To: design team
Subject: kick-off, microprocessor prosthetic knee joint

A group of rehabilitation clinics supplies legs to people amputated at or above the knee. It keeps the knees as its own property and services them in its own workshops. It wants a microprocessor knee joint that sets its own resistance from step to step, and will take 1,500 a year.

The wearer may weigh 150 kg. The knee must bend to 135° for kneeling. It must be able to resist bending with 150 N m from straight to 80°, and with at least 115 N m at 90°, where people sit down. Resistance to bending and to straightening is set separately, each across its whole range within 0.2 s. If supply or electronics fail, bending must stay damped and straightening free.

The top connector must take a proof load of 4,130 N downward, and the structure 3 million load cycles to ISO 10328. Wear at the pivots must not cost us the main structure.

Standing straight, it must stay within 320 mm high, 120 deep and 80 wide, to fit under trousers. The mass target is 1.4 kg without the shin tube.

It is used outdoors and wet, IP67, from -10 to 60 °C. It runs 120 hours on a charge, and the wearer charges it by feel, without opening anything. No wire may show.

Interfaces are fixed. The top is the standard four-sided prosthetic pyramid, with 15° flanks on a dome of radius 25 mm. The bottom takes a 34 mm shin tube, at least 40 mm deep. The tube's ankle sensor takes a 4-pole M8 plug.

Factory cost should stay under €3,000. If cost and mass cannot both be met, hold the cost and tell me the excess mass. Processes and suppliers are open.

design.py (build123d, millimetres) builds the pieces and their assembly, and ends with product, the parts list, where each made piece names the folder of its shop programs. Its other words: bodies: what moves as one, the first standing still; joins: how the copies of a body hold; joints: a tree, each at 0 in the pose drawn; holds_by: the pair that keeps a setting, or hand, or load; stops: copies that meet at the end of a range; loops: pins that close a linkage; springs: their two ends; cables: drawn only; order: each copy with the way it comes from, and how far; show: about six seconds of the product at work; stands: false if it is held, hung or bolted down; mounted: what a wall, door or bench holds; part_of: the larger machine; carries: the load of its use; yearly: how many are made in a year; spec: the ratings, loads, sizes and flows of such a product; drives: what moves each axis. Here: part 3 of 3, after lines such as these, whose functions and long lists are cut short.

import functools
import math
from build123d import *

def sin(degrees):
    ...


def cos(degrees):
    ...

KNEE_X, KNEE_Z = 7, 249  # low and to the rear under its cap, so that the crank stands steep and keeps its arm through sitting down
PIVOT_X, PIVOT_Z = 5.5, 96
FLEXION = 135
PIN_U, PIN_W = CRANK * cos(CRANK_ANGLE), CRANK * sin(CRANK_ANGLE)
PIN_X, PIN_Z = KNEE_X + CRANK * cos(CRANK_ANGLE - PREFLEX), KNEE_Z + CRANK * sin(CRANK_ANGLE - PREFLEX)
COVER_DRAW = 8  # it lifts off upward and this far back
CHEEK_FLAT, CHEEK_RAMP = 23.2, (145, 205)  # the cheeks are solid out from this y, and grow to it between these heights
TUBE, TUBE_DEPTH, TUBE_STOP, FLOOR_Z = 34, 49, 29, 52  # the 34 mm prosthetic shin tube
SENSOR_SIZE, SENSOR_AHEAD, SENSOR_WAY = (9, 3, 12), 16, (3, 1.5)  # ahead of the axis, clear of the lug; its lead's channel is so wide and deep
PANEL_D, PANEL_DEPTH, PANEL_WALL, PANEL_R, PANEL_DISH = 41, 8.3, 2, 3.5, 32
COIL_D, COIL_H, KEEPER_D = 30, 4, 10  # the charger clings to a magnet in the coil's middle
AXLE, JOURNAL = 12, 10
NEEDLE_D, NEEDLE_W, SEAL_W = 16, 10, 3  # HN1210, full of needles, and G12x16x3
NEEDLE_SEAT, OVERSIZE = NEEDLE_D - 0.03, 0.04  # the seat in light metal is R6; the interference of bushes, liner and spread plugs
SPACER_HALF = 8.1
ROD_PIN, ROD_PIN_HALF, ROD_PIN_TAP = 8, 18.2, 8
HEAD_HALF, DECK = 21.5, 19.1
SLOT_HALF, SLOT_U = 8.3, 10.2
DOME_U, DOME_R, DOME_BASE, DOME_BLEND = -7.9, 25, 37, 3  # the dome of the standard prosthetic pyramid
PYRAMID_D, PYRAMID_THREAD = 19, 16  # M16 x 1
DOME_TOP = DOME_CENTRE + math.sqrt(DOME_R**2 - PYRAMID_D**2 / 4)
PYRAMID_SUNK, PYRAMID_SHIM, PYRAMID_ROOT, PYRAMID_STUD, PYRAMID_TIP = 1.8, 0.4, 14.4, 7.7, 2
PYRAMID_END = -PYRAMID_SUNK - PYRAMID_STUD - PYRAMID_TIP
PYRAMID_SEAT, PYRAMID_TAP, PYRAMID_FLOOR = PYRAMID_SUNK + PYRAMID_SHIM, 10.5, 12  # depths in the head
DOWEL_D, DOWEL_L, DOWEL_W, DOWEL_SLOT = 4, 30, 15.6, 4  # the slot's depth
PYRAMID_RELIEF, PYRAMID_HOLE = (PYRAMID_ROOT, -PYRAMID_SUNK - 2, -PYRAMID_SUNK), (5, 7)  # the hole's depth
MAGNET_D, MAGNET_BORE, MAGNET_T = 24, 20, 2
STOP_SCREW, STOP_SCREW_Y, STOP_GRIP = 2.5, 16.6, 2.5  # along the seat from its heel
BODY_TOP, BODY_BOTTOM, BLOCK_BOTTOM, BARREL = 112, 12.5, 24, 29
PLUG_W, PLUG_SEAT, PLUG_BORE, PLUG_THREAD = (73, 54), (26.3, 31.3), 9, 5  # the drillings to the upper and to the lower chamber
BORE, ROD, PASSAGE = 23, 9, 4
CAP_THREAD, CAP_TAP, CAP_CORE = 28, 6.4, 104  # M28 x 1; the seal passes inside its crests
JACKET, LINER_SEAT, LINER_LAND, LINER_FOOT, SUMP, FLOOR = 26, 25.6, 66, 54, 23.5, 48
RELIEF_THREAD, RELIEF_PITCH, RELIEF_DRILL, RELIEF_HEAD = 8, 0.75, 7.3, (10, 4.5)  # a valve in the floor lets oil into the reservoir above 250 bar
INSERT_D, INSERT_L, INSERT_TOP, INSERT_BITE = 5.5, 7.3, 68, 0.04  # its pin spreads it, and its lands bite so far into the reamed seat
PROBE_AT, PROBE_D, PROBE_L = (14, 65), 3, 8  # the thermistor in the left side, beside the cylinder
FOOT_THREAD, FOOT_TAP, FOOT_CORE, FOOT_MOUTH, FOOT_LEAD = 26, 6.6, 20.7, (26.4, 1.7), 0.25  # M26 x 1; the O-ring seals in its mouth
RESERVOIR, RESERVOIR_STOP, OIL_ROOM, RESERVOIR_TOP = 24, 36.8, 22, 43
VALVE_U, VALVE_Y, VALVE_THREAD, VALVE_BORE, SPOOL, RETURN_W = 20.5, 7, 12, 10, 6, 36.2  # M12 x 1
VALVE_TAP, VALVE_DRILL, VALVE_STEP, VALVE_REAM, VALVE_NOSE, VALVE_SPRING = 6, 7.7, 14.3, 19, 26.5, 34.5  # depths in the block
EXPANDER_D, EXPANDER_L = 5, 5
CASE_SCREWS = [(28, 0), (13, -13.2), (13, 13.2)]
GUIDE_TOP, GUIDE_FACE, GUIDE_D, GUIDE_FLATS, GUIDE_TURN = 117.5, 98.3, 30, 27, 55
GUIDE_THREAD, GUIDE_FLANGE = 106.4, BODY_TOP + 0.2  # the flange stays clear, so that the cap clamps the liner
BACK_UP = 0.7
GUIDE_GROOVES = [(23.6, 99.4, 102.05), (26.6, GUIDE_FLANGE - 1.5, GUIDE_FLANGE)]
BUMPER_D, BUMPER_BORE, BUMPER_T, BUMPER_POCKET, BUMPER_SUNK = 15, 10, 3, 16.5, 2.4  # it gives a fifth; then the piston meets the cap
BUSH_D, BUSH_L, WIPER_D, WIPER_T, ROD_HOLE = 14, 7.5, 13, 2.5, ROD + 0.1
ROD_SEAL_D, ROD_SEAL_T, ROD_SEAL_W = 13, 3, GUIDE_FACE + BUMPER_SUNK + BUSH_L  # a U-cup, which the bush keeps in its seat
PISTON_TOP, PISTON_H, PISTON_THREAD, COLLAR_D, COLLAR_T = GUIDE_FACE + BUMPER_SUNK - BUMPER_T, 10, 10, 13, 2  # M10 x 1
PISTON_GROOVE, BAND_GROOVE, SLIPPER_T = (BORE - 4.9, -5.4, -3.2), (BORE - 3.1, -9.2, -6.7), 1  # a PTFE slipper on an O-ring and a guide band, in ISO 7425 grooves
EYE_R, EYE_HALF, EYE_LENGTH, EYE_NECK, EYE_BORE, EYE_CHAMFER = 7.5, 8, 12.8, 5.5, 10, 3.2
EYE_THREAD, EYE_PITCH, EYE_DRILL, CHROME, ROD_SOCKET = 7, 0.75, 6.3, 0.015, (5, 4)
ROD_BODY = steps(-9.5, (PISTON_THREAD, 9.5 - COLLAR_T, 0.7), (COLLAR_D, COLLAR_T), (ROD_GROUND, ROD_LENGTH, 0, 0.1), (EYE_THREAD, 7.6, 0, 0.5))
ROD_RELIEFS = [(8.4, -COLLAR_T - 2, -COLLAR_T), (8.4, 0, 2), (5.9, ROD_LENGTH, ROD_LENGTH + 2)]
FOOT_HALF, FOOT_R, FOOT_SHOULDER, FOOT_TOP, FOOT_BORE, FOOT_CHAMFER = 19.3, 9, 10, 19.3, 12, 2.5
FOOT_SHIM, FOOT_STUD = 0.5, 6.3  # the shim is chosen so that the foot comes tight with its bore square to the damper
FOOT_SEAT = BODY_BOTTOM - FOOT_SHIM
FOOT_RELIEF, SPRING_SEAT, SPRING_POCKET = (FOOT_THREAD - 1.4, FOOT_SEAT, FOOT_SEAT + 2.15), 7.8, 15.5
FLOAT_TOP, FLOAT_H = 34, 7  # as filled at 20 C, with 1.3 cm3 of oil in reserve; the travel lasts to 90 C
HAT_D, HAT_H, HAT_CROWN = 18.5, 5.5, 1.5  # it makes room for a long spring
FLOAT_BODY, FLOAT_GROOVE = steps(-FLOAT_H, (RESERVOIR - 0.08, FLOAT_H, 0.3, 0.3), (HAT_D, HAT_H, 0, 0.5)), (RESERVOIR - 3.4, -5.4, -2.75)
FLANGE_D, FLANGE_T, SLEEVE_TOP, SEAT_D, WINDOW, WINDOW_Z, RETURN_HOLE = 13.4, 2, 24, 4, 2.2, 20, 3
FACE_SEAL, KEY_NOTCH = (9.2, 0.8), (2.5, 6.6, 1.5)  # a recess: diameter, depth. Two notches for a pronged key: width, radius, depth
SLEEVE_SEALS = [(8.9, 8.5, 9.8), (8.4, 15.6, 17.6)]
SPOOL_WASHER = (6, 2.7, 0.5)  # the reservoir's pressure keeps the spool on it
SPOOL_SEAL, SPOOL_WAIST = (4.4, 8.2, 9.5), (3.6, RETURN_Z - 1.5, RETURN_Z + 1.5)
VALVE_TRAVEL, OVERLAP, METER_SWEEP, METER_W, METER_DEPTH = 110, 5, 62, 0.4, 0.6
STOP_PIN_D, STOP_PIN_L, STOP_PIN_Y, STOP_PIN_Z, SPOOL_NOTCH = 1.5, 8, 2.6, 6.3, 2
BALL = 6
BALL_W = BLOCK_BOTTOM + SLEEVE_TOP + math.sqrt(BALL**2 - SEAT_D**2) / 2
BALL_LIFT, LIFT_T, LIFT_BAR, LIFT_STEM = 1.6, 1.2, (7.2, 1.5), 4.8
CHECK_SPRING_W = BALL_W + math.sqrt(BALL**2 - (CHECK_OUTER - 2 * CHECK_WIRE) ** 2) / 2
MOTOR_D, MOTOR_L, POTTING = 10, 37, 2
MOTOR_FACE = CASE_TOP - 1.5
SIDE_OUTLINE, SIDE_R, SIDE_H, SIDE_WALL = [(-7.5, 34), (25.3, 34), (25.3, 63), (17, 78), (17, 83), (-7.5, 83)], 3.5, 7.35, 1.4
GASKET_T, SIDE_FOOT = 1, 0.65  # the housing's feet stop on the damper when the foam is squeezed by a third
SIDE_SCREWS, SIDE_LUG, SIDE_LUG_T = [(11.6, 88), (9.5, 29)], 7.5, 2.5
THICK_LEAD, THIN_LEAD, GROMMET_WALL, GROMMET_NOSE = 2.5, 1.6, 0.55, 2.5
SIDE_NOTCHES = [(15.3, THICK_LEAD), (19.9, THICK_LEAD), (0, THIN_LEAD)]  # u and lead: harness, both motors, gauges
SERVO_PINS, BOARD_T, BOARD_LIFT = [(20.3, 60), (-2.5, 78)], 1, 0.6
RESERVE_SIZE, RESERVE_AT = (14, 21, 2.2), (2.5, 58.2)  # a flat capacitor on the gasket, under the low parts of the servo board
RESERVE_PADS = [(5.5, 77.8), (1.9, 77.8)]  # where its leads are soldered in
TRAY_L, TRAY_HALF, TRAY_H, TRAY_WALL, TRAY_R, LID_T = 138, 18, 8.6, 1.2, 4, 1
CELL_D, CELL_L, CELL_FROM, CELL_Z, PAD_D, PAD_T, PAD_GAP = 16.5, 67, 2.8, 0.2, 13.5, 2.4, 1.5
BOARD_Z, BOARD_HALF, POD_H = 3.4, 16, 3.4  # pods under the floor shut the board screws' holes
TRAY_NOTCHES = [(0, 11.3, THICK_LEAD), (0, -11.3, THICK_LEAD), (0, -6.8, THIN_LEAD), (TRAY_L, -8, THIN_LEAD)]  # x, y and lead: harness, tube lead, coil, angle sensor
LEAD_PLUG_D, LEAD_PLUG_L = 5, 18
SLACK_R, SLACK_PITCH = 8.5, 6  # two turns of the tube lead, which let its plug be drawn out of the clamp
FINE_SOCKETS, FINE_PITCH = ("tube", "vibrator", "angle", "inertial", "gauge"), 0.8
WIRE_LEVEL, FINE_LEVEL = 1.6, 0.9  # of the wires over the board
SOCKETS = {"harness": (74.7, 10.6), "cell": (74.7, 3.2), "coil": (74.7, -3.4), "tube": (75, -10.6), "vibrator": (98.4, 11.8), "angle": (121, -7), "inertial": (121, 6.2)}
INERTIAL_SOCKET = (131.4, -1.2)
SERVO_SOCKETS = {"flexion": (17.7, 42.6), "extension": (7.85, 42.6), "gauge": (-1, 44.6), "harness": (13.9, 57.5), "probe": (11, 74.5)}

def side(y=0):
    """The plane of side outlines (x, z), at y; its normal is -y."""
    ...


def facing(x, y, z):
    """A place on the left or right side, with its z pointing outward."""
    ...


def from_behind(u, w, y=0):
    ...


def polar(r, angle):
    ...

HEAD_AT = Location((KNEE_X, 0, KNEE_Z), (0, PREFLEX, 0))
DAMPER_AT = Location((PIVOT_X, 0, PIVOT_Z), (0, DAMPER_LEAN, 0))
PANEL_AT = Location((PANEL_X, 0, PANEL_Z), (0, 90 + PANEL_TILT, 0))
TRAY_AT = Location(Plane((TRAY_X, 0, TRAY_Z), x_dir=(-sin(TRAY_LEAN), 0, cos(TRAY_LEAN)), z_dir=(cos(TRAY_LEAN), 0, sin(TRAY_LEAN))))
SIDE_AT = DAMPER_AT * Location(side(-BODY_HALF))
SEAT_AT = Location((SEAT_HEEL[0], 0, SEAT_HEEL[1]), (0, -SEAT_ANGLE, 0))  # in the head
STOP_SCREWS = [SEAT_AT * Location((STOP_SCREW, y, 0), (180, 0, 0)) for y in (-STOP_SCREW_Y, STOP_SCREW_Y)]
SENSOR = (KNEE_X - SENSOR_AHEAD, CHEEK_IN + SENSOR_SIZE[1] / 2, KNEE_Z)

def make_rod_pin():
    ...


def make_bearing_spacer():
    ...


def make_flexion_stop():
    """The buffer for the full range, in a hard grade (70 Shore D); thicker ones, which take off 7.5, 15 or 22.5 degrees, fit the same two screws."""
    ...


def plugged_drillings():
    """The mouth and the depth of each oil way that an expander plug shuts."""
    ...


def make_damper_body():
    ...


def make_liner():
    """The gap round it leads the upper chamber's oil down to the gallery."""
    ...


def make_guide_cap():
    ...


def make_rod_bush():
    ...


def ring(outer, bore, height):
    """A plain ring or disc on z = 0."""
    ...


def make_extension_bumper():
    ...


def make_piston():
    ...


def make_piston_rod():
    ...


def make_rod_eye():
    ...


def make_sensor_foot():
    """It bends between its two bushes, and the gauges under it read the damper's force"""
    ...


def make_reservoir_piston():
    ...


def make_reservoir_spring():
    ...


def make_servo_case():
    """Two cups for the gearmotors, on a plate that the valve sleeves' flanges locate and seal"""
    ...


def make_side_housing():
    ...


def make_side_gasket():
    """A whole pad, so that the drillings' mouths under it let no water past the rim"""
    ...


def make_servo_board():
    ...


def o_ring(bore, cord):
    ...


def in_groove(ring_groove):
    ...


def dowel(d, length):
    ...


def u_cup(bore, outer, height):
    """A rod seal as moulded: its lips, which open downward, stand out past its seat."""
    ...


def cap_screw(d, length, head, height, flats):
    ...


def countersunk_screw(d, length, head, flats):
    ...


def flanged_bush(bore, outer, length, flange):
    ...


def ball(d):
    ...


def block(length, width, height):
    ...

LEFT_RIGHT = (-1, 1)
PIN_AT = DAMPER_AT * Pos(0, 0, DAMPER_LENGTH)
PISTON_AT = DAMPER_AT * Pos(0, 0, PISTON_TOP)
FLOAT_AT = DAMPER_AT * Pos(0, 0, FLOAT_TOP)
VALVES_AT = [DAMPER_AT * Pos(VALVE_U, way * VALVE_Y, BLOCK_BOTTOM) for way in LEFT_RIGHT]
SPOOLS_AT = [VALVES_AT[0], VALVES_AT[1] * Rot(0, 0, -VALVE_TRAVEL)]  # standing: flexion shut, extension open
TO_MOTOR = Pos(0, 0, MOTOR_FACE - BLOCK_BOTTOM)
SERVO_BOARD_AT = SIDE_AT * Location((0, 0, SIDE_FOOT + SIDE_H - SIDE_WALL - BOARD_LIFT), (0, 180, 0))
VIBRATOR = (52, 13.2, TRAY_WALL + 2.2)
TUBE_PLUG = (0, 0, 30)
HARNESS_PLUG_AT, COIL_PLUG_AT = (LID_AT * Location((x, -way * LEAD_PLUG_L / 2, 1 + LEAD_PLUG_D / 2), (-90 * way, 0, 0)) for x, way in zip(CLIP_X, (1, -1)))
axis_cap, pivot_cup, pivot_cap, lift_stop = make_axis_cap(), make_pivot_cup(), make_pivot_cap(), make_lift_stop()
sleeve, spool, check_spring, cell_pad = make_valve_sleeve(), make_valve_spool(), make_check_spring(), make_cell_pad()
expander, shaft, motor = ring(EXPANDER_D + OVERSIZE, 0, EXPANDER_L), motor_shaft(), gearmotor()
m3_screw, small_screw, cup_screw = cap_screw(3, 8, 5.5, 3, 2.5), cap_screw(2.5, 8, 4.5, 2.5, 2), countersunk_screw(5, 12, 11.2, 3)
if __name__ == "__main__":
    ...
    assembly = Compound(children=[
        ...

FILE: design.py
        HEAD_AT * Pos(DOME_U, 0, DOME_TOP - PYRAMID_SEAT) * ring(PYRAMID_D - 0.2, PYRAMID_THREAD + 0.1, PYRAMID_SHIM),  # Pyramid shim-1
        HEAD_AT * from_behind(SLOT_U - 0.3 - DOWEL_L, DOWEL_W) * dowel(DOWEL_D, DOWEL_L),  # Pyramid dowel-1
        HEAD_AT * make_flexion_stop(),  # Flexion stop-1
        *[HEAD_AT * at * Pos(0, 0, STOP_GRIP) * m3_screw for at in STOP_SCREWS],  # Stop screw
        HEAD_AT * facing(0, 0, 0) * make_bearing_spacer(),  # Bearing spacer-1
        *[HEAD_AT * facing(0, way * SPACER_HALF, 0) * ring(NEEDLE_D, AXLE + 0.02, NEEDLE_W) for way in LEFT_RIGHT],  # Needle bearing
        *[HEAD_AT * facing(0, way * (SPACER_HALF + NEEDLE_W), 0) * ring(NEEDLE_D, AXLE, SEAL_W) for way in LEFT_RIGHT],  # Axle seal
        HEAD_AT * facing(0, HEAD_HALF - MAGNET_T - 0.2, 0) * ring(MAGNET_D, MAGNET_BORE, MAGNET_T),  # Ring magnet-1
        HEAD_AT * facing(PIN_U, 0, PIN_W) * make_rod_pin(),  # Rod pin-1
        *[HEAD_AT * facing(PIN_U, way * (HEAD_HALF - 0.05), PIN_W) * countersunk_screw(5, 10, 11.2, 3) for way in LEFT_RIGHT],  # Pin screw
        PIN_AT * make_rod_eye(),  # Rod eye-1
        PIN_AT * facing(0, 7.5, 0) * Pos(0, 0, -15) * ring(EYE_BORE + OVERSIZE, ROD_PIN, 15),  # Eye bush-1
        PISTON_AT * make_piston_rod(),  # Piston rod-1
        PISTON_AT * make_piston(),  # Piston-1
        PISTON_AT * in_groove(PISTON_GROOVE) * Pos(0, 0, -1.05) * ring(BORE, BORE - 2 * SLIPPER_T, 2.1),  # Piston seal-1
        PISTON_AT * in_groove(PISTON_GROOVE) * o_ring(17.5, 1.8),  # Seal energiser-1
        PISTON_AT * in_groove(BAND_GROOVE) * Pos(0, 0, -1.2) * ring(BORE - 0.04, BAND_GROOVE[0], 2.4),  # Guide band-1
        DAMPER_AT * make_damper_body(),  # Damper body-1
        DAMPER_AT * make_liner(),  # Liner-1
        DAMPER_AT * Pos(0, 0, FLOOR) * cap_screw(RELIEF_THREAD, FLOOR - RESERVOIR_TOP, *RELIEF_HEAD, 4),  # Relief valve-1
        DAMPER_AT * Pos(VALVE_U, -VALVE_Y, INSERT_TOP - INSERT_L) * ring(INSERT_D + 2 * INSERT_BITE, 0, INSERT_L),  # Relief insert-1
        SIDE_AT * Pos(*PROBE_AT, -PROBE_L) * ring(PROBE_D, 0, PROBE_L),  # Temperature probe-1
        DAMPER_AT * Rot(0, 0, -GUIDE_TURN) * make_guide_cap(),  # Guide cap-1
        DAMPER_AT * in_groove(GUIDE_GROOVES[0]) * Pos(0, 0, -BACK_UP / 2) * o_ring(23, 1.5),  # Cap seal-1
        DAMPER_AT * Pos(0, 0, GUIDE_GROOVES[0][2] - BACK_UP) * ring(JACKET, GUIDE_GROOVES[0][0], BACK_UP),  # Cap back-up ring-1
        DAMPER_AT * Pos(0, 0, ROD_SEAL_W + 0.4) * u_cup(ROD, ROD_SEAL_D, ROD_SEAL_T),  # Rod seal-1
        DAMPER_AT * Pos(0, 0, GUIDE_FACE + BUMPER_SUNK) * make_rod_bush(),  # Rod bush-1
        DAMPER_AT * Pos(0, 0, GUIDE_TOP - WIPER_T) * ring(WIPER_D + 0.1, ROD, WIPER_T),  # Wiper-1
        PISTON_AT * make_extension_bumper(),  # Extension bumper-1
        DAMPER_AT * make_sensor_foot(),  # Sensor foot-1
        DAMPER_AT * Pos(0, 0, FOOT_SEAT) * ring(BARREL, FOOT_THREAD + 0.1, FOOT_SHIM),  # Foot shim-1
        DAMPER_AT * Pos(0, 0, BODY_BOTTOM + FOOT_MOUTH[1] / 2) * o_ring(24, 1.2),  # Foot seal-1
        *[DAMPER_AT * facing(0, way * FOOT_HALF, 0) * flanged_bush(JOURNAL, FOOT_BORE + OVERSIZE, 9, 18) for way in LEFT_RIGHT],  # Pivot bush
        DAMPER_AT * Pos(0, 0, -FOOT_R - 0.6) * block(9, 12, 1.2),  # Strain gauge bridge-1
        FLOAT_AT * make_reservoir_piston(),  # Reservoir piston-1
        FLOAT_AT * in_groove(FLOAT_GROOVE) * o_ring(20, 2),  # Reservoir seal-1
        DAMPER_AT * Pos(0, 0, SPRING_SEAT) * make_reservoir_spring(),  # Reservoir spring-1
        *[at * sleeve for at in VALVES_AT],  # Valve sleeve
        *[at * in_groove(SLEEVE_SEALS[0]) * o_ring(8.5, 1) for at in VALVES_AT],  # Outer sleeve seal
        *[at * in_groove(SLEEVE_SEALS[1]) * Pos(0, 0, BACK_UP / 2) * o_ring(8, 1) for at in VALVES_AT],  # Inner sleeve seal
        *[at * Pos(0, 0, SLEEVE_SEALS[1][1]) * ring(VALVE_BORE, SLEEVE_SEALS[1][0], BACK_UP) for at in VALVES_AT],  # Sleeve back-up ring
        *[at * spool for at in SPOOLS_AT],  # Valve spool
        *[at * from_behind(-STOP_PIN_L / 2, STOP_PIN_Z, STOP_PIN_Y) * dowel(STOP_PIN_D, STOP_PIN_L) for at in VALVES_AT],  # Stop pin
        *[at * in_groove(SPOOL_SEAL) * o_ring(4.2, 1) for at in SPOOLS_AT],  # Spool seal
        *[at * Pos(0, 0, -FLANGE_T) * ring(*SPOOL_WASHER) for at in VALVES_AT],  # Spool washer
        *[at * Pos(0, 0, FACE_SEAL[1] / 2 - FLANGE_T) * o_ring(7, 1) for at in VALVES_AT],  # Case seal
        *[at * Pos(0, 0, BALL_W - BLOCK_BOTTOM) * ball(BALL) for at in VALVES_AT],  # Check ball
        *[at * Pos(0, 0, CHECK_SPRING_W - BLOCK_BOTTOM) * check_spring for at in VALVES_AT],  # Check spring
        *[at * Location(side(LIFT_T / 2)) * Pos(0, VALVE_SPRING) * lift_stop for at in VALVES_AT],  # Lift stop
        *[DAMPER_AT * from_behind(seat, w) * cap_screw(PLUG_THREAD, 4, 8.5, 2, 3) for w, seat in zip(PLUG_W, PLUG_SEAT)],  # Fill plug
        *[DAMPER_AT * at * Pos(0, 0, -EXPANDER_L - 0.1) * expander for at, _ in plugged_drillings()],  # Expander plug
        DAMPER_AT * make_servo_case(),  # Servo case-1
        *[DAMPER_AT * Location((*at, MOTOR_FACE), (180, 0, 0)) * small_screw for at in CASE_SCREWS],  # Case screw
        *[at * TO_MOTOR * motor for at in VALVES_AT],  # Valve motor
        *[at * TO_MOTOR * shaft for at in SPOOLS_AT],  # Valve motor shaft
        SIDE_AT * make_side_gasket(),  # Side gasket-1
        SIDE_AT * Pos(0, 0, SIDE_FOOT) * make_side_housing(),  # Side housing-1
        SERVO_BOARD_AT * make_servo_board(),  # Servo board-1

        SIDE_AT * Pos(*RESERVE_AT, GASKET_T + RESERVE_SIZE[2] / 2) * block(*RESERVE_SIZE),  # Reserve capacitor-1
        *[SIDE_AT * Pos(u, w, SIDE_FOOT + SIDE_LUG_T) * small_screw for u, w in SIDE_SCREWS],  # Side screw
    ])


def spot(at, *p):
    return [round(v, 3) for v in (at * Pos(*p)).position]


def toward(at, *v):
    return [round(c, 6) for c in ((at * Pos(*v)).position - at.position).normalized()]


def both(name):
    return [f"{name}-1", f"{name}-2"]


def made(folder, material, finish, *threads, **more):
    return {"folder": folder, "material": material, "finish": finish, **({"threads": list(threads)} if threads else {}), **more}


def bought(name, material, finish, grams, **more):
    return {"bought": name, "material": material, "finish": finish, "grams": grams, **more}


def seal(size, grade=""):
    return {"bought": f"ORING {size}{grade}", "material": "rubber NBR", "finish": "black rubber"}


def thread(male, d, pitch, low, high, x=0, y=0):
    return {"male": male, "d": d, "pitch": pitch, "from": [x, y, low], "to": [x, y, high]}


def put(names, way=None, travel=None):
    return {"put": [names] if isinstance(names, str) else names, **({"from": way, "travel": travel} if way else {})}


def sides(name, travel):
    """The left and the right copy, each from its own side."""
    return [put(copy, [0, way, 0], travel) for copy, way in zip(both(name), LEFT_RIGHT)]


def stretched(*names):
    # Cut rings are opened; O-rings are stretched or folded into their grooves
    return [{"put": [name], "in_place": "opened"} for name in names]


def run(body, at, *stations):
    """Stations of a cable, each a point and a heading in the frame at."""
    return [[body, spot(at, *p), toward(at, *v)] for p, v in stations]


def cable(d, *runs):
    return {"d": d, "finish": "black rubber", "through": [station for stations in runs for station in stations]}


ROD_UP, ROD_DOWN, ROD_BACK = toward(DAMPER_AT, 0, 0, 1), toward(DAMPER_AT, 0, 0, -1), toward(DAMPER_AT, 1, 0, 0)
HEAD_UP, TRAY_OUT, PANEL_OUT = toward(HEAD_AT, 0, 0, 1), toward(TRAY_AT, 0, 0, 1), toward(PANEL_AT, 0, 0, 1)
DAMPER_WAY = 8.5  # the damper is lowered in at this lean, so that its fins pass behind the cheeks
SEAT_OUT, LEFT, RIGHT = toward(HEAD_AT * SEAT_AT, 0, 0, -1), [0, -1, 0], [0, 1, 0]
SERVO_FACE = SIDE_FOOT + SIDE_H - SIDE_WALL - BOARD_LIFT - BOARD_T
WORLD, BOARD_FACE = Location(), BOARD_Z + BOARD_T
ALUMINIUM, STAINLESS, BRIGHT, CREAM = "aluminium 7075-T6", "stainless steel 420", "#d5dcdc aluminium", "#dcdcc6 plastic"
TRAY_GROMMETS, SIDE_GROMMETS = [*both("Grommet"), *both("Small grommet")], ["Grommet-3", "Grommet-4", "Small grommet-3"]
CASE_FIXING, EXPANDERS = ([f"{name}-{n}" for n in (1, 2, 3)] for name in ("Case screw", "Expander plug"))
HARD = ", NBR 90 Shore A"
GEARMOTOR = "coreless DC gear motor 10 mm, 6 V 0.75 W, with preloaded zero-backlash spur gearhead 64:1, with magnetic encoder and suppression capacitor"


def through_tray(k, way, shift=0):
    x, y, lead = TRAY_NOTCHES[k]
    return [((x + way * step, y + shift, TRAY_H - lead / 2 - GROMMET_WALL), (way, 0, 0)) for step in (-GROMMET_NOSE, GROMMET_NOSE)]


def through_side(k, shift=0):
    u, lead = SIDE_NOTCHES[k]
    return [((u + shift, SIDE_OUTLINE[0][1] + step, SIDE_FOOT + lead / 2 + GROMMET_WALL), (0, 1, 0)) for step in (-GROMMET_NOSE, GROMMET_NOSE)]


def wire_level(socket_name):
    return FINE_LEVEL if socket_name in FINE_SOCKETS else WIRE_LEVEL


def on_main(socket_name, way, shift=0):
    x, y = SOCKETS[socket_name]
    return ((x, y + shift, BOARD_FACE + wire_level(socket_name)), (way, 0, 0))


def on_servo(socket_name, shift=0, way=1):
    u, w = SERVO_SOCKETS[socket_name]
    return ((u + shift, w, SERVO_FACE - wire_level(socket_name)), (0, way, 0))


def at_plug(at, end, shift=0):
    return run("shin", at, ((0, shift, end * LEAD_PLUG_L), (0, 0, 1)))


def valve_group(n):
    return {"group": f"valve {n}", "steps": [
        {"group": f"spool {n}", "steps": [put(f"Valve spool-{n}"), *stretched(f"Spool seal-{n}")]},
        put(f"Valve sleeve-{n}"), put(f"@spool {n}", ROD_DOWN, 26), put(f"Stop pin-{n}", ROD_BACK, 10), *stretched(f"Outer sleeve seal-{n}", f"Sleeve back-up ring-{n}", f"Inner sleeve seal-{n}")]}


product = {
    "name": "Microprocessor prosthetic knee",
    "yearly": 1500,
    "part_of": "leg prosthesis",
    "stands": False,
    "mounted": ["Shin frame-1"],
    "pieces": {
        "Shin frame": made("shin_frame", "aluminium A356", "#8b9092 paint"),
        "Knee cover": made("knee_cover", "TPU", "#55534f plastic"),
        "Charging panel": made("charging_panel", "PC-ABS", "#3d4042 plastic"),
        "Axis cap": made("axis_cap", "PC-ABS", "#5c5a57 plastic"),
        "Pivot cap": made("pivot_cap", "TPU", "#6d7069 plastic"),
        "Lead guard": made("lead_guard", "PC-ABS", "black plastic"),
        "Knee axle": made("knee_axle", STAINLESS, "stainless steel"),
        "Pivot axle": made("pivot_axle", STAINLESS, "stainless steel"),
        "Pivot cup": made("pivot_cup", "stainless steel 303", "stainless steel"),
        "Electronics housing": made("electronics_housing", "PC-ABS V0", "black plastic"),
        "Electronics lid": made("electronics_lid", "PC-ABS V0", "black plastic"),
        "Cell pad": made("cell_pad", "foam", "black foam"),
        "Main board": made("main_board", "FR4", "green"),
        "Inertial board": made("inertial_board", "FR4", "green"),
        "Servo board": made("servo_board", "FR4", "green"),
        "Knee head": made("knee_head", ALUMINIUM, BRIGHT, thread(False, PYRAMID_THREAD, 1, DOME_TOP - PYRAMID_SEAT, DOME_TOP - PYRAMID_TAP, DOME_U)),
        "Pyramid": made("pyramid", STAINLESS, "stainless steel", thread(True, PYRAMID_THREAD, 1, PYRAMID_RELIEF[1], PYRAMID_END + PYRAMID_TIP)),
        "Flexion stop": made("flexion_stop", "TPU", "#3f4649 plastic"),
        "Bearing spacer": made("bearing_spacer", "aluminium 6061-T6", "aluminium"),
        "Rod pin": made("rod_pin", STAINLESS, "stainless steel"),
        "Rod eye": made("rod_eye", "alloy steel 42CrMo4", "nickel", thread(False, EYE_THREAD, EYE_PITCH, -EYE_LENGTH, -EYE_BORE / 2)),
        "Piston rod": made("piston_rod", STAINLESS, "chrome", thread(True, PISTON_THREAD, 1, ROD_RELIEFS[0][1], ROD_BODY[0][1]), thread(True, EYE_THREAD, EYE_PITCH, ROD_RELIEFS[2][2], ROD_BODY[-1][1])),
        "Piston": made("piston", ALUMINIUM, "aluminium", thread(False, PISTON_THREAD, 1, -COLLAR_T, -PISTON_H)),
        "Damper body": made("damper_body", ALUMINIUM, BRIGHT, thread(False, CAP_THREAD, 1, BODY_TOP, BODY_TOP - CAP_TAP), thread(False, FOOT_THREAD, 1, BODY_BOTTOM + FOOT_MOUTH[1], BODY_BOTTOM + FOOT_TAP),
                            thread(False, RELIEF_THREAD, RELIEF_PITCH, FLOOR, RESERVOIR_TOP), *(thread(False, VALVE_THREAD, 1, BLOCK_BOTTOM, BLOCK_BOTTOM + VALVE_TAP, VALVE_U, way * VALVE_Y) for way in LEFT_RIGHT)),
        "Liner": made("liner", "alloy steel 42CrMo4", "steel"),
        "Guide cap": made("guide_cap", ALUMINIUM, BRIGHT, thread(True, CAP_THREAD, 1, GUIDE_GROOVES[1][1], GUIDE_THREAD)),
        "Rod bush": made("rod_bush", "phosphor bronze", "bronze"),
        "Extension bumper": made("extension_bumper", "rubber NBR", "black rubber"),
        "Sensor foot": made("sensor_foot", ALUMINIUM, BRIGHT, thread(True, FOOT_THREAD, 1, FOOT_RELIEF[2], FOOT_SEAT + FOOT_STUD)),
        "Reservoir piston": made("reservoir_piston", ALUMINIUM, "aluminium"),
        "Reservoir spring": made("reservoir_spring", "spring steel", "zinc steel"),
        "Valve sleeve": made("valve_sleeve", "phosphor bronze", "bronze", thread(True, VALVE_THREAD, 1, 1.5, 5)),
        "Valve spool": made("valve_spool", STAINLESS, "stainless steel"),
        "Check spring": made("check_spring", "stainless steel 304", "stainless steel"),
        "Lift stop": made("lift_stop", "stainless steel 304", "stainless steel"),
        "Servo case": made("servo_case", "PC-ABS", CREAM),
        "Side housing": made("side_housing", "PC-ABS", CREAM),
        "Side gasket": made("side_gasket", "foam", "black foam"),
        "Charging coil": bought("inductive charging coil 24 uH on a ferrite core, 30 x 10.4 x 4", "copper", "copper", 10),
        "Charger magnet": {"bought": f"MAGNET {KEEPER_D}x{COIL_H}"},
        "Reserve capacitor": bought("flat supercapacitor 220 mF 4.2 V, 0.3 Ohm, to 85 C, 21 x 14 x 2.2, insulated, with leads", "aluminium", "aluminium", 1),
        "Temperature probe": bought("NTC thermistor probe 10 kOhm, 3 x 8, with leads", "brass C360", "brass", 0.3),
        "Plug clip": bought("self-adhesive twin clip for 5 mm", "PA6", "black plastic", 0.4),
        "Battery": bought("lithium-ion cell 16650, 3.7 V 2.5 Ah, with protection circuit and thermistor", "steel", "blue plastic", 42),
        "Vibrator": bought("vibration motor 3 V 0.2 W, encapsulated, with suppression capacitor", "steel", "steel", 1),
        "Knee angle sensor": bought("Hall angle sensor, potted, 3.3 V analogue", "PBT-GF30", "black plastic", 1),
        "Ring magnet": bought("ring magnet 24 x 20 x 2, diametral, epoxy coated", "steel", "dark grey paint", 2),
        "Strain gauge bridge": bought("strain gauge full bridge 1 kOhm, sealed, for the knee moment", "PET", "#b5742b plastic", 0.3),
        "Tube plug": bought("sealed M8 cable plug, 4 poles, for the tube adapter's ankle sensor", "PA6", "#8fa9d6 plastic", 4),
        "Lead plug": bought("sealed in-line micro connector, plug and socket, 4 poles 1 A, 5 x 18", "PA6", "black plastic", 1),
        "Coil plug": bought("sealed in-line micro connector, plug and socket, 2 poles 1 A, keyed against the 4-pole one, 5 x 18", "PA6", "black plastic", 1),
        "Valve motor": bought(GEARMOTOR, "steel", "steel", 15),
        "Valve motor shaft": bought(GEARMOTOR, "steel", "steel", 0.3),
        "Needle bearing": bought("full-complement drawn cup needle bearing HN1210, 12 x 16 x 10, C0 13 kN", "bearing steel 100Cr6", "steel", 5.3),
        "Axle seal": bought("lip seal G 12 x 16 x 3", "rubber NBR", "black rubber", 0.6),
        "Thrust washer": bought("polymer thrust washer 12 x 21 x 1", "acetal (POM)", "black plastic", 0.3),
        "Spool washer": bought("PTFE washer 2.7 x 6 x 0.5", "PTFE", "white plastic", 0.03),
        "Eye bush": bought("PTFE-lined bronze bush 8 x 10 x 15", "phosphor bronze", "bronze", 3.4),
        "Pivot bush": bought("PTFE-lined bronze flanged bush 10 x 12 x 9", "phosphor bronze", "bronze", 3.6),
        "Wiper": bought("rod wiper with steel insert, 9 x 13 x 2.5", "rubber NBR", "black rubber", 0.3),
        "Expander plug": bought("expander sealing plug 5 mm, 345 bar", "stainless steel 304", "stainless steel", 0.6),
        "Relief valve": bought("miniature screw-in pressure relief valve M8 x 0.75, opens at 250 bar", "stainless steel 304", "stainless steel", 4, threads=[thread(True, RELIEF_THREAD, RELIEF_PITCH, 0, RESERVOIR_TOP - FLOOR)]),
        "Relief insert": bought("pressure relief insert 5.5 mm, spread by its pin, opens at 250 bar, holds 400 bar in reverse", "stainless steel 304", "stainless steel", 0.9),
        "Fill plug": bought("low-head sealing screw M5 x 4 with O-ring", "stainless steel 304", "stainless steel", 1.3, threads=[thread(True, PLUG_THREAD, 0.8, 0, -4)]),
        "Pyramid shim": bought("precision shim ring 16 x 19, selected from 0.15 to 0.65", "stainless steel 304", "stainless steel", 0.2),
        "Foot shim": bought("precision shim ring 26 x 29, selected from 0.25 to 0.75", "stainless steel 304", "stainless steel", 0.5),
        "Pyramid dowel": {"bought": f"ISO2338 {DOWEL_D}x{DOWEL_L}"},
        "Stop pin": {"bought": f"ISO2338 {STOP_PIN_D}x{STOP_PIN_L}"},
        "Grommet": bought("slide-in cable grommet for 2.5 mm", "rubber NBR", "black rubber", 0.1),
        "Small grommet": bought("slide-in cable grommet for 1.6 mm", "rubber NBR", "black rubber", 0.1),
        "Vent membrane": bought("self-adhesive acoustic vent membrane, 8 mm, IP67", "PET", "white plastic", 0.1),
        "Check ball": {"bought": f"BALL {BALL}"},
        "Piston seal": bought("bronze-filled PTFE slipper ring, piston seal 23 x 18.1 x 2.2, 400 bar", "PTFE", "#7a5c3a plastic", 0.5),
        "Seal energiser": seal("17.5x1.8"),
        "Guide band": bought("PTFE guide ring, split, 23 x 19.9 x 2.5", "PTFE", "#7a5c3a plastic", 0.7, flexible=True),
        "Reservoir seal": seal("20x2"),
        "Cap seal": seal("23x1.5", HARD),
        "Cap back-up ring": bought("PTFE back-up ring, scarf cut, 23.6 x 26 x 0.7", "PTFE", "white plastic", 0.14, flexible=True),
        "Rod seal": bought("polyurethane U-cup rod seal 9 x 13 x 3, 400 bar", "TPU", "blue rubber", 0.2),
        "Outer sleeve seal": seal("8.5x1"),
        "Inner sleeve seal": seal("8x1", HARD),
        "Sleeve back-up ring": bought("PTFE back-up ring, scarf cut, 8.4 x 10 x 0.7", "PTFE", "white plastic", 0.04, flexible=True),
        "Spool seal": seal("4.2x1"),
        "Case seal": seal("7x1"),
        "Foot seal": seal("24x1.2"),
        "Clamp screw": {"bought": "ISO4762 M5x20", "finish": "stainless steel"},
        "Pin screw": {"bought": "ISO10642 M5x10", "finish": "#737877 steel"},
        "Axle screw": {"bought": "ISO10642 M5x12", "finish": "stainless steel"},
        "Pivot screw": {"bought": "ISO10642 M5x12", "finish": "stainless steel"},
        "Housing screw": {"bought": "ISO4762 M3x8", "finish": "stainless steel"},
        "Stop screw": {"bought": "ISO4762 M3x8", "finish": "stainless steel"},
        "Case screw": {"bought": "ISO4762 M2.5x8", "finish": "stainless steel"},
        "Side screw": {"bought": "ISO4762 M2.5x8", "finish": "stainless steel"},
        "Board screw": {"bought": "TAPPING 2.2x6.5"},
    },
    "bodies": {
        "shin": ["Shin frame-1"],
        "knee head": ["Knee head-1", "Pyramid-1", "Pyramid shim-1", "Pyramid dowel-1", "Flexion stop-1", *both("Stop screw"), "Bearing spacer-1", *both("Needle bearing"), *both("Axle seal"), "Ring magnet-1", "Rod pin-1", *both("Pin screw")],
        "damper": ["Damper body-1", "Liner-1", "Guide cap-1", "Cap seal-1", "Rod seal-1", "Rod bush-1", "Wiper-1", "Extension bumper-1", "Relief valve-1", "Temperature probe-1", "Reserve capacitor-1", *both("Stop pin"),
                   "Sensor foot-1", "Foot shim-1", *both("Pivot bush"), "Strain gauge bridge-1", "Reservoir spring-1", *both("Valve sleeve"), *both("Outer sleeve seal"), *both("Inner sleeve seal"),
                   *EXPANDERS, "Relief insert-1", *both("Lift stop"), *both("Sleeve back-up ring"), "Cap back-up ring-1", "Foot seal-1", *both("Check ball"), *both("Check spring"), *both("Fill plug"),
                   "Servo case-1", *CASE_FIXING, *both("Case seal"), *both("Spool washer"), *both("Valve motor"), "Side gasket-1", "Side housing-1", "Servo board-1", *both("Side screw"), *SIDE_GROMMETS],
        "rod": ["Piston rod-1", "Piston-1", "Piston seal-1", "Seal energiser-1", "Guide band-1", "Rod eye-1", "Eye bush-1"],
        "reservoir piston": ["Reservoir piston-1", "Reservoir seal-1"],
        "flexion spool": ["Valve spool-1", "Spool seal-1", "Valve motor shaft-1"],
        "extension spool": ["Valve spool-2", "Spool seal-2", "Valve motor shaft-2"],
    },
    # Lid, panel, axis caps, angle sensor and its lead's guard are bonded with a sealant that the service cuts; the cell is not changed by the wearer.
    "joins": [
        ["Knee cover-1", "Shin frame-1", "glue"], ["Charging panel-1", "Shin frame-1", "glue"], ["Charging coil-1", "Charging panel-1", "glue"], ["Knee angle sensor-1", "Shin frame-1", "glue"], ["Lead guard-1", "Shin frame-1", "glue"],
        ["Electronics lid-1", "Electronics housing-1", "glue"], ["Vibrator-1", "Electronics housing-1", "glue"], ["Ring magnet-1", "Knee head-1", "glue"],
        ["Eye bush-1", "Rod eye-1", "press"], ["Liner-1", "Damper body-1", "press"], ["Rod bush-1", "Guide cap-1", "press"], ["Wiper-1", "Guide cap-1", "press"], ["Extension bumper-1", "Rod bush-1", "glue"],
        ["Charger magnet-1", "Charging panel-1", "glue"], ["Plug clip-1", "Electronics lid-1", "glue"], ["Pyramid dowel-1", "Knee head-1", "press"],
        ["Temperature probe-1", "Damper body-1", "glue"], ["Reserve capacitor-1", "Side gasket-1", "glue"], ["Lead plug-1", "Plug clip-1", "snap"], ["Coil plug-1", "Plug clip-1", "snap"],
        ["Strain gauge bridge-1", "Sensor foot-1", "glue"], ["Servo board-1", "Side housing-1", "glue"], ["Vent membrane-1", "Electronics lid-1", "glue"], ["Side gasket-1", "Damper body-1", "glue"],
        *([copy, "Electronics housing-1", "glue"] for copy in TRAY_GROMMETS), *([copy, "Side housing-1", "glue"] for copy in SIDE_GROMMETS),
        *([copy, "Damper body-1", "press"] for copy in (*EXPANDERS, "Relief insert-1")),
        *(join for n in (1, 2) for join in (
            [f"Axis cap-{n}", f"Axle screw-{n}", "glue"], [f"Pivot cap-{n}", "Shin frame-1", "snap"], [f"Needle bearing-{n}", "Knee head-1", "press"], [f"Axle seal-{n}", "Knee head-1", "press"],
            [f"Pivot bush-{n}", "Sensor foot-1", "press"], [f"Valve motor-{n}", "Servo case-1", "glue"], [f"Valve motor shaft-{n}", f"Valve spool-{n}", "glue"],
            [f"Cell pad-{n}", "Battery-1", "glue"])),
    ],
    "joints": [
        # The oil that the piston seal shuts in holds the knee, through the shut flexion valve; not the seal's friction
        {"name": "knee", "type": "hinge", "on": "shin", "moves": "knee head", "at": [KNEE_X, 0, KNEE_Z], "axis": RIGHT, "range": [0, FLEXION], "holds_by": ["Piston seal-1", "Liner-1"]},
        {"name": "lower pivot", "type": "hinge", "on": "shin", "moves": "damper", "at": [PIVOT_X, 0, PIVOT_Z], "axis": RIGHT},
        {"name": "piston", "type": "slide", "on": "damper", "moves": "rod", "at": spot(PISTON_AT, 0, 0, 0), "axis": ROD_DOWN},
        {"name": "reservoir", "type": "slide", "on": "damper", "moves": "reservoir piston", "at": spot(FLOAT_AT, 0, 0, 0), "axis": ROD_DOWN, "range": [FLOAT_TOP - RESERVOIR_STOP, FLOAT_TOP - FLOAT_H - FOOT_TOP], "holds_by": "load"},
        {"name": "flexion valve", "type": "hinge", "on": "damper", "moves": "flexion spool", "at": spot(VALVES_AT[0], 0, 0, 0), "axis": ROD_DOWN, "range": [0, VALVE_TRAVEL]},
        {"name": "extension valve", "type": "hinge", "on": "damper", "moves": "extension spool", "at": spot(VALVES_AT[1], 0, 0, 0), "axis": ROD_UP, "range": [0, VALVE_TRAVEL]},
    ],
    "loops": [{"between": ["rod", "knee head"], "at": [PIN_X, 0, PIN_Z], "axis": RIGHT}],
    "stops": [
        {"joint": "knee", "at": 0, "between": ["Piston-1", "Extension bumper-1"]},
        {"joint": "knee", "at": FLEXION, "between": ["Flexion stop-1", "Shin frame-1"]},
        {"joint": "reservoir", "at": FLOAT_TOP - RESERVOIR_STOP, "between": ["Reservoir piston-1", "Damper body-1"]},
        {"joint": "reservoir", "at": FLOAT_TOP - FLOAT_H - FOOT_TOP, "between": ["Reservoir piston-1", "Sensor foot-1"]},
        *({"joint": f"{name} valve", "at": end, "between": [f"Valve spool-{n}", f"Stop pin-{n}"]} for n, name in ((1, "flexion"), (2, "extension")) for end in (0, VALVE_TRAVEL)),
    ],
    "springs": [{"copy": "Reservoir spring-1", "from": ["damper", spot(DAMPER_AT, 0, 0, SPRING_SEAT)], "to": ["reservoir piston", spot(FLOAT_AT, 0, 0, HAT_H - HAT_CROWN)]}],
    # The knee itself has no motor: the wearer bends it, and the controller moves the two valves. Their figures hold at 3.7 V.
    # Each spool is run against its stop pin at every start, and meets it again in every step: that zeroes its encoder's count.
    # Each valve's curve of flow against angle is measured on the test stand and stored; the gauges' moment trims it in use.
    "drives": [{"joint": f"{name} valve", "by": [f"Valve motor-{n}", f"Valve motor shaft-{n}"], "rated": 0.03, "peak": 0.05, "speed": 700, "brake": False} for n, name in ((1, "flexion"), (2, "extension"))],
    # Rails: VBAT, 3.7 V from the cell through a 1 A fuse, 0.75 A at most; +3V3 from a regulator on the main board, 60 mA, and from one on the servo board, 25 mA.
    # The sensors hang on switched branches of +3V3, which are on for 1.5 ms in 10, while a valve moves, and not at all in storage.
    # Mean draw, mA: those sensors 3, inertial board 5, processors and radio 4.5, valve motors 3; so 15.5 mA, and 137 h from 85% of the cell.
    # The coil charges the cell with 0.25 A through the main board's Qi receiver, which turns the charger down and off; the cell's thermistor is on it.
    # Both valve motors (0.3 A stalled): the servo board's DRV8835, by their leads, which also bring the encoders to its processor.
    # Strain gauges and temperature probe: the servo board. Servo board: VBAT and a serial line through the harness, which unplugs behind the charging panel.
    # Knee angle sensor, tube adapter, inertial board and vibrator: the main board, each by its own lead; the beeper sits on it.
    # The probe corrects the valves for the oil's viscosity; the knee warns at 70 C and goes to its safety setting at 85 C.
    # There is no stop button: on a fault, and before the cell is flat, the processor turns the valves to damped flexion and free extension.
    # If VBAT or the serial line breaks, the servo board does so by itself, on the reserve capacitor. It tests VBAT every 10 ms with its switch open,
    # and frees the swing only while the reserve is over 3.3 V. From there both valves are set within 0.3 s on 65 mC, and the motors still have 2.6 V.
    "cables": [
        cable(THICK_LEAD, run("shin", TRAY_AT, on_main("harness", -1), ((62, 11.3, 7), (-1, 0, 0)), *through_tray(0, -1), ((-10.3, 3.5, 11.3), (0, -1, 0.35)), ((-10, -8.5, 13.1), (0.1, -1, 0)), ((-2.3, -16.7, 13.1), (1, 0, 0))),
              at_plug(HARNESS_PLUG_AT, 0)),
        cable(THICK_LEAD, at_plug(HARNESS_PLUG_AT, 1), run("shin", WORLD, ((3, -18.5, 69.5), (1, -0.3, 0.2)), ((14.5, -18.5, 78), (0.5, 0, 1))),
              run("damper", DAMPER_AT, ((14.8, -18.6, -4), (0, 0, 1))), run("damper", SIDE_AT, *through_side(0))),
        *(cable(0.7, run("damper", SIDE_AT, through_side(0, s / 2)[1], ((SIDE_NOTCHES[0][0] + s, 41, 1.5), (0, 1, 0)), ((SIDE_NOTCHES[0][0] + s, 48, 1.5), (0, 1, 0)), on_servo("harness", s))) for s in (-1.5, -0.5, 0.5, 1.5)),
        *(cable(0.5, run("shin", TRAY_AT, on_main("tube", -1, k * FINE_PITCH), ((62, k / 2 - 11.3, 7), (-1, 0, 0)))) for k in (-1.5, -0.5, 0.5, 1.5)),
        cable(THICK_LEAD, run("shin", TRAY_AT, ((62, -11.3, 7), (-1, 0, 0)), *through_tray(1, -1)),
              run("shin", WORLD, *(((*polar(SLACK_R, -90 * k), TUBE_DEPTH - SLACK_PITCH * k / 4), (*polar(SLACK_R, -90 * (k + 1)), -SLACK_PITCH / 2 / math.pi)) for k in range(-1, 7)), (TUBE_PLUG, (0, 0, -1)))),
        *(cable(0.8, run("shin", TRAY_AT, on_main("coil", -1, s), ((67, s - 6.8, 7.5), (-1, 0, 0)), *through_tray(2, -1, s), ((-6.5, s - 3, 13), (0, 0.6, 1)), ((-1, 4, 18 + s), (0.8, 1, 0)), ((9, 14.5, 15 + s), (1, 0.1, -0.4))),
                at_plug(COIL_PLUG_AT, 0, -2.5 * s)) for s in (-0.4, 0.4)),
        # To the winding's inner and outer end. A loop of slack lets the panel stand 50 off its seat while the plug is coupled
        *(cable(0.8, at_plug(COIL_PLUG_AT, 1, 2.5 * s), run("shin", WORLD, ((3, 17 + s, 80), (1, 0.3, 0.4)), ((14, 19 + s, 70), (0, 0, -1)), ((7, 17 + s, 59), (-1, 0, 0)), ((2, 13 + s, 65), (0, -0.4, 1)), ((12, 9 + s, 69), (1, -0.1, -0.2))),
                run("shin", PANEL_AT, *(((*polar(r, 40), z), (0, 0, 1)) for z in (-PANEL_DEPTH - 3, -PANEL_WALL - COIL_H)))) for s, r in ((-0.4, KEEPER_D / 2 + 3), (0.4, COIL_D / 2 - 1.5))),
        *(cable(0.5, run("shin", TRAY_AT, on_main("angle", 1, s), *through_tray(3, 1, s)),
                run("shin", WORLD, ((-25 + s, 17 - s, 206), (1, 1, 0.3)), ((SENSOR[0] - s, CHEEK_FLAT - 1, 212), (0, 0.3, 1)),
                    *(((SENSOR[0] - s, CHEEK_FLAT + 0.8, z), (0, 0, 1)) for z in (217, KNEE_Z - SENSOR_SIZE[2] / 2)))) for s in (-0.52, 0, 0.52)),
        *(cable(0.9, run("shin", TRAY_AT, on_main("cell", -1, s), ((CELL_FROM + CELL_L, SOCKETS["cell"][1] + s, 7.2), (-1, 0, 0)))) for s in (-1, 0, 1)),
        *(cable(0.5, run("shin", TRAY_AT, on_main("vibrator", -1, s), ((84, 14.6 + s, 7.4), (-1, 0, 0)), ((72, 14.8 + s, 5.5), (-1, 0, -0.2)), ((VIBRATOR[0] + 5.5, VIBRATOR[1] + s, VIBRATOR[2]), (-1, 0, 0)))) for s in (-FINE_PITCH / 2, FINE_PITCH / 2)),
        *(cable(0.5, run("shin", TRAY_AT, on_main("inertial", 1, s), ((125.4 + s, 2.5, BOARD_FACE + 2.4), (0, -1, 0)), ((INERTIAL_SOCKET[0], INERTIAL_SOCKET[1] + s, BOARD_FACE + FINE_LEVEL), (1, 0, 0))))
          for s in (k * FINE_PITCH for k in range(-2, 3))),
        *(cable(0.5, run("damper", SIDE_AT, ((PROBE_AT[0] + s, PROBE_AT[1], 0), (0, 0, 1)), ((PROBE_AT[0] - 1 + s, PROBE_AT[1] + 4, 2), (0, 1, 0)), ((PROBE_AT[0] - 2.2 + s, 78.5 + s, 2), (-1, 0.5, 0.3)),
                         on_servo("probe", -s, -1))) for s in (-0.5, 0.5)),
        *(cable(0.7, run("damper", SIDE_AT, ((u, RESERVE_AT[1] + RESERVE_SIZE[1] / 2, GASKET_T + 0.9), (0, 1, 0)), ((u, w - 3, GASKET_T + 0.9), (0, 1, 0)), ((u, w, SERVO_FACE), (0, 0, 1)))) for u, w in RESERVE_PADS),

        *(cable(1.2, run("damper", DAMPER_AT, ((VALVE_U, y, MOTOR_FACE - MOTOR_L), (0, 0, -1)), ((VALVE_U + 0.5, (y - 18.8) / 2, -drop), (0, -1, 0)), ((SIDE_NOTCHES[1][0] + s, -18.8, -16), (0, 0, 1))),
                run("damper", SIDE_AT, *through_side(1, s), on_servo(name)))
          for s, name, y, drop in ((0.62, "flexion", -VALVE_Y, 23.5), (-0.62, "extension", VALVE_Y, 27))),
        cable(THIN_LEAD, run("damper", DAMPER_AT, ((-4.5, -3, -FOOT_R - 0.9), (-1, -0.3, -0.2)), ((-11, -9, -5), (-0.1, -0.6, 1)), ((-10.3, -17.3, 8), (0, -0.3, 1))),
              run("damper", SIDE_AT, *through_side(2), on_servo("gauge"))),
    ],
    # Every thread in metal but the fill plugs' and the clamp's gets locking compound; screws through plastic have a nylon patch instead.
    # The cups go in wet with jointing compound, which keeps water out of their slits and off the bare aluminium.
    # Rod, piston, liner, guide and eye are tightened together on the bench, and go into the damper as one cartridge.
    # The damper is filled last, under vacuum, with 26 cm3 of aircraft hydraulic oil to 3.8 bar; the fill plugs are screwed home inside the
    # filling head, under that pressure. The oil is not drawn or weighed
    "order": [
        valve_group(1),
        valve_group(2),
        {"group": "guide", "steps": [put("Guide cap-1"), put("Rod seal-1", ROD_DOWN, 16), put("Rod bush-1", ROD_DOWN, 12), *stretched("Cap back-up ring-1", "Cap seal-1"), put("Wiper-1", ROD_UP, 6), put("Extension bumper-1", ROD_DOWN, 6)]},
        {"group": "eye", "steps": [put("Rod eye-1"), put("Eye bush-1", LEFT, 18)]},
        {"group": "cartridge", "steps": [
            put("Piston rod-1"), put("Piston-1", ROD_DOWN, 12), *stretched("Seal energiser-1", "Piston seal-1", "Guide band-1"), put("Liner-1", ROD_UP, 100), put("@guide", ROD_UP, 62), put("@eye", ROD_UP, 12)]},
        {"group": "reservoir", "steps": [put("Reservoir piston-1"), *stretched("Reservoir seal-1")]},
        {"group": "foot", "steps": [put("Sensor foot-1"), *sides("Pivot bush", 12), put("Strain gauge bridge-1", ROD_DOWN, 5), put("Foot shim-1", ROD_UP, 10), *stretched("Foot seal-1")]},
        {"group": "side", "steps": [put("Side housing-1"), put("Servo board-1", RIGHT, 10), put(SIDE_GROMMETS, RIGHT, 6)]},
        {"group": "damper", "steps": [
            put("Damper body-1"), put(EXPANDERS[0], LEFT, 7), put(EXPANDERS[1:], ROD_BACK, 8), put("Relief valve-1", ROD_UP, 68), put("Relief insert-1", ROD_DOWN, 58),
            put(both("Lift stop"), ROD_DOWN, 48), put(both("Check spring"), ROD_DOWN, 48), put(both("Check ball"), ROD_DOWN, 45), put("@valve 1", ROD_DOWN, 40), put("@valve 2", ROD_DOWN, 40),
            put("@reservoir", ROD_DOWN, 33), put("Reservoir spring-1", ROD_DOWN, 33), put("@foot", ROD_DOWN, 15), put("@cartridge", ROD_UP, 60),
            put(both("Spool washer"), ROD_DOWN, 36), put(both("Case seal"), ROD_DOWN, 36), put("Servo case-1", ROD_DOWN, 36), put(CASE_FIXING, ROD_DOWN, 50),
            *(put([f"Valve motor-{n}", f"Valve motor shaft-{n}"], ROD_DOWN, 46) for n in (1, 2)),  # glued in place, so that each centres on its spool
            put(both("Fill plug"), ROD_BACK, 14), put("Temperature probe-1", LEFT, 10), put("Side gasket-1", LEFT, 5), put("Reserve capacitor-1", LEFT, 5),
            put("@side", LEFT, 10), put(both("Side screw"), LEFT, 14)]},
        {"group": "cell", "steps": [put("Battery-1"), put("Cell pad-1", toward(TRAY_AT, -1, 0, 0), 5), put("Cell pad-2", toward(TRAY_AT, 1, 0, 0), 5)]},
        {"group": "lid", "steps": [put("Electronics lid-1"), put("Vent membrane-1", toward(TRAY_AT, 0, 0, -1), 5), put("Plug clip-1", TRAY_OUT, 5)]},
        {"group": "electronics", "steps": [
            put("Electronics housing-1"), put("Vibrator-1", TRAY_OUT, 10), put("Main board-1", TRAY_OUT, 10), put("Inertial board-1", TRAY_OUT, 10), put([f"Board screw-{n}" for n in (1, 2, 3, 4, 5)], TRAY_OUT, 12),
            put("@cell", TRAY_OUT, 20), put(TRAY_GROMMETS, TRAY_OUT, 6), put("@lid", TRAY_OUT, 5)]},
        {"group": "panel", "steps": [put("Charging panel-1"), *(put(name, toward(PANEL_AT, 0, 0, -1), 10) for name in ("Charging coil-1", "Charger magnet-1"))]},
        {"group": "head", "steps": [
            put("Knee head-1"), put("Pyramid shim-1", HEAD_UP, 5), put("Pyramid-1", HEAD_UP, 14), put("Pyramid dowel-1", toward(HEAD_AT, 1, 0, 0), 55),
            put("Needle bearing-2", RIGHT, 16), put("Bearing spacer-1", LEFT, 32), put("Needle bearing-1", LEFT, 16),
            *sides("Axle seal", 6), put("Ring magnet-1", RIGHT, 5), put("Flexion stop-1", SEAT_OUT, 20), put(both("Stop screw"), SEAT_OUT, 20)]},
        put("Shin frame-1"),
        {"put": ["@electronics"], "path": [[24, 0, 3], [0, 0, 220]]},
        put(both("Housing screw"), TRAY_OUT, 80), put("Tube plug-1", [0, 0, -1], 45), {"put": ["Knee angle sensor-1"], "path": [[0, -6, 0], [0, 0, 30]]},
        {"put": ["Lead guard-1"], "path": [[0, -2, 0], [14, 0, 0], [0, 0, 80]]},
        put("@damper", [sin(DAMPER_WAY), 0, cos(DAMPER_WAY)], 200), put("Pivot axle-1", LEFT, 64), *sides("Pivot cup", 16), *sides("Pivot screw", 18),
        {"put": ["Lead plug-1"], "path": [[8, 0, 1.1], [45, 0, -3]]}, {"put": ["Coil plug-1"], "path": [[8, 0, 1.1], [8, 0, -10], [40, 0, 0]]}, put("@panel", PANEL_OUT, 15),
        put("@head", HEAD_UP, 50), put(both("Thrust washer"), [0, 0, 1], 30), put("Knee axle-1", LEFT, 66), put("Pivot cup-3", LEFT, 12), put("Pivot cup-4", RIGHT, 12), *sides("Axle screw", 16),
        put("Rod pin-1", LEFT, 45), *sides("Pin screw", 12),
        put("Knee cover-1", [sin(COVER_DRAW), 0, cos(COVER_DRAW)], 170), *sides("Axis cap", 8), *sides("Pivot cap", 8), put(both("Clamp screw"), LEFT, 36),
    ],
    "show": [
        {"move": {"flexion valve": 29}, "seconds": 0.3},
        {"move": {"knee": 15, "reservoir": 0.7}, "seconds": 0.5},
        {"move": {"knee": 3, "reservoir": 0.1, "flexion valve": VALVE_TRAVEL}, "seconds": 0.5},
        {"move": {"knee": 64, "reservoir": 3.3, "flexion valve": 72}, "seconds": 0.8},
        {"move": {"knee": 0, "reservoir": 0, "extension valve": 45}, "seconds": 0.8},
        {"move": {"knee": FLEXION, "reservoir": 4.7, "flexion valve": 50}, "seconds": 1.7},
        {"move": {"knee": 0, "reservoir": 0, "flexion valve": 0, "extension valve": 0}, "seconds": 1.5},
    ],
    "carries": [{"on": ["Pyramid-1"], "newtons": 1500}],  # a wearer of 150 kg
    # Loads: the damper's greatest resisting moment, a proof load of 2.8 times the wearer, and the pressure at which the relief valve opens.
    # That moment holds to 85 degrees, 130 N m to 90 and 70 to 105; more than that yields through the relief valve.
    # Dead centre lies at 121 degrees, beyond the buffers of 22.5 and 15 degrees that the knee is sold with; the thinner ones let it fold on past it, for kneeling.
    "spec": {"grams": 1395, "size": [107, 72, 286], "volts": 3.7, "watts": 0.06, "run_hours": 120, "ip": 67, "use": "outdoor, wet", "celsius": [-10, 60],
             "loads": [{"joint": "knee", "newton_metres": 150}, {"on": "Pyramid-1", "newtons": 4130, "way": [0, 0, -1]}, {"in": "Damper body-1", "bar": 250}],
             "flows": [{"of": "hydraulic oil", "bar": 250, "in": spot(DAMPER_AT, *chamber), "out": spot(DAMPER_AT, 0, 0, RESERVOIR_TOP - 2), "open": {valve: opened}, "shut": {valve: VALVE_TRAVEL - opened}, "bore": 1.5}
                       for valve, opened, chamber in (("flexion valve", VALVE_TRAVEL, (0, 0, LINER_LAND)), ("extension valve", 0, (JACKET / 2 + 3, 0, PLUG_W[0])))]},
}
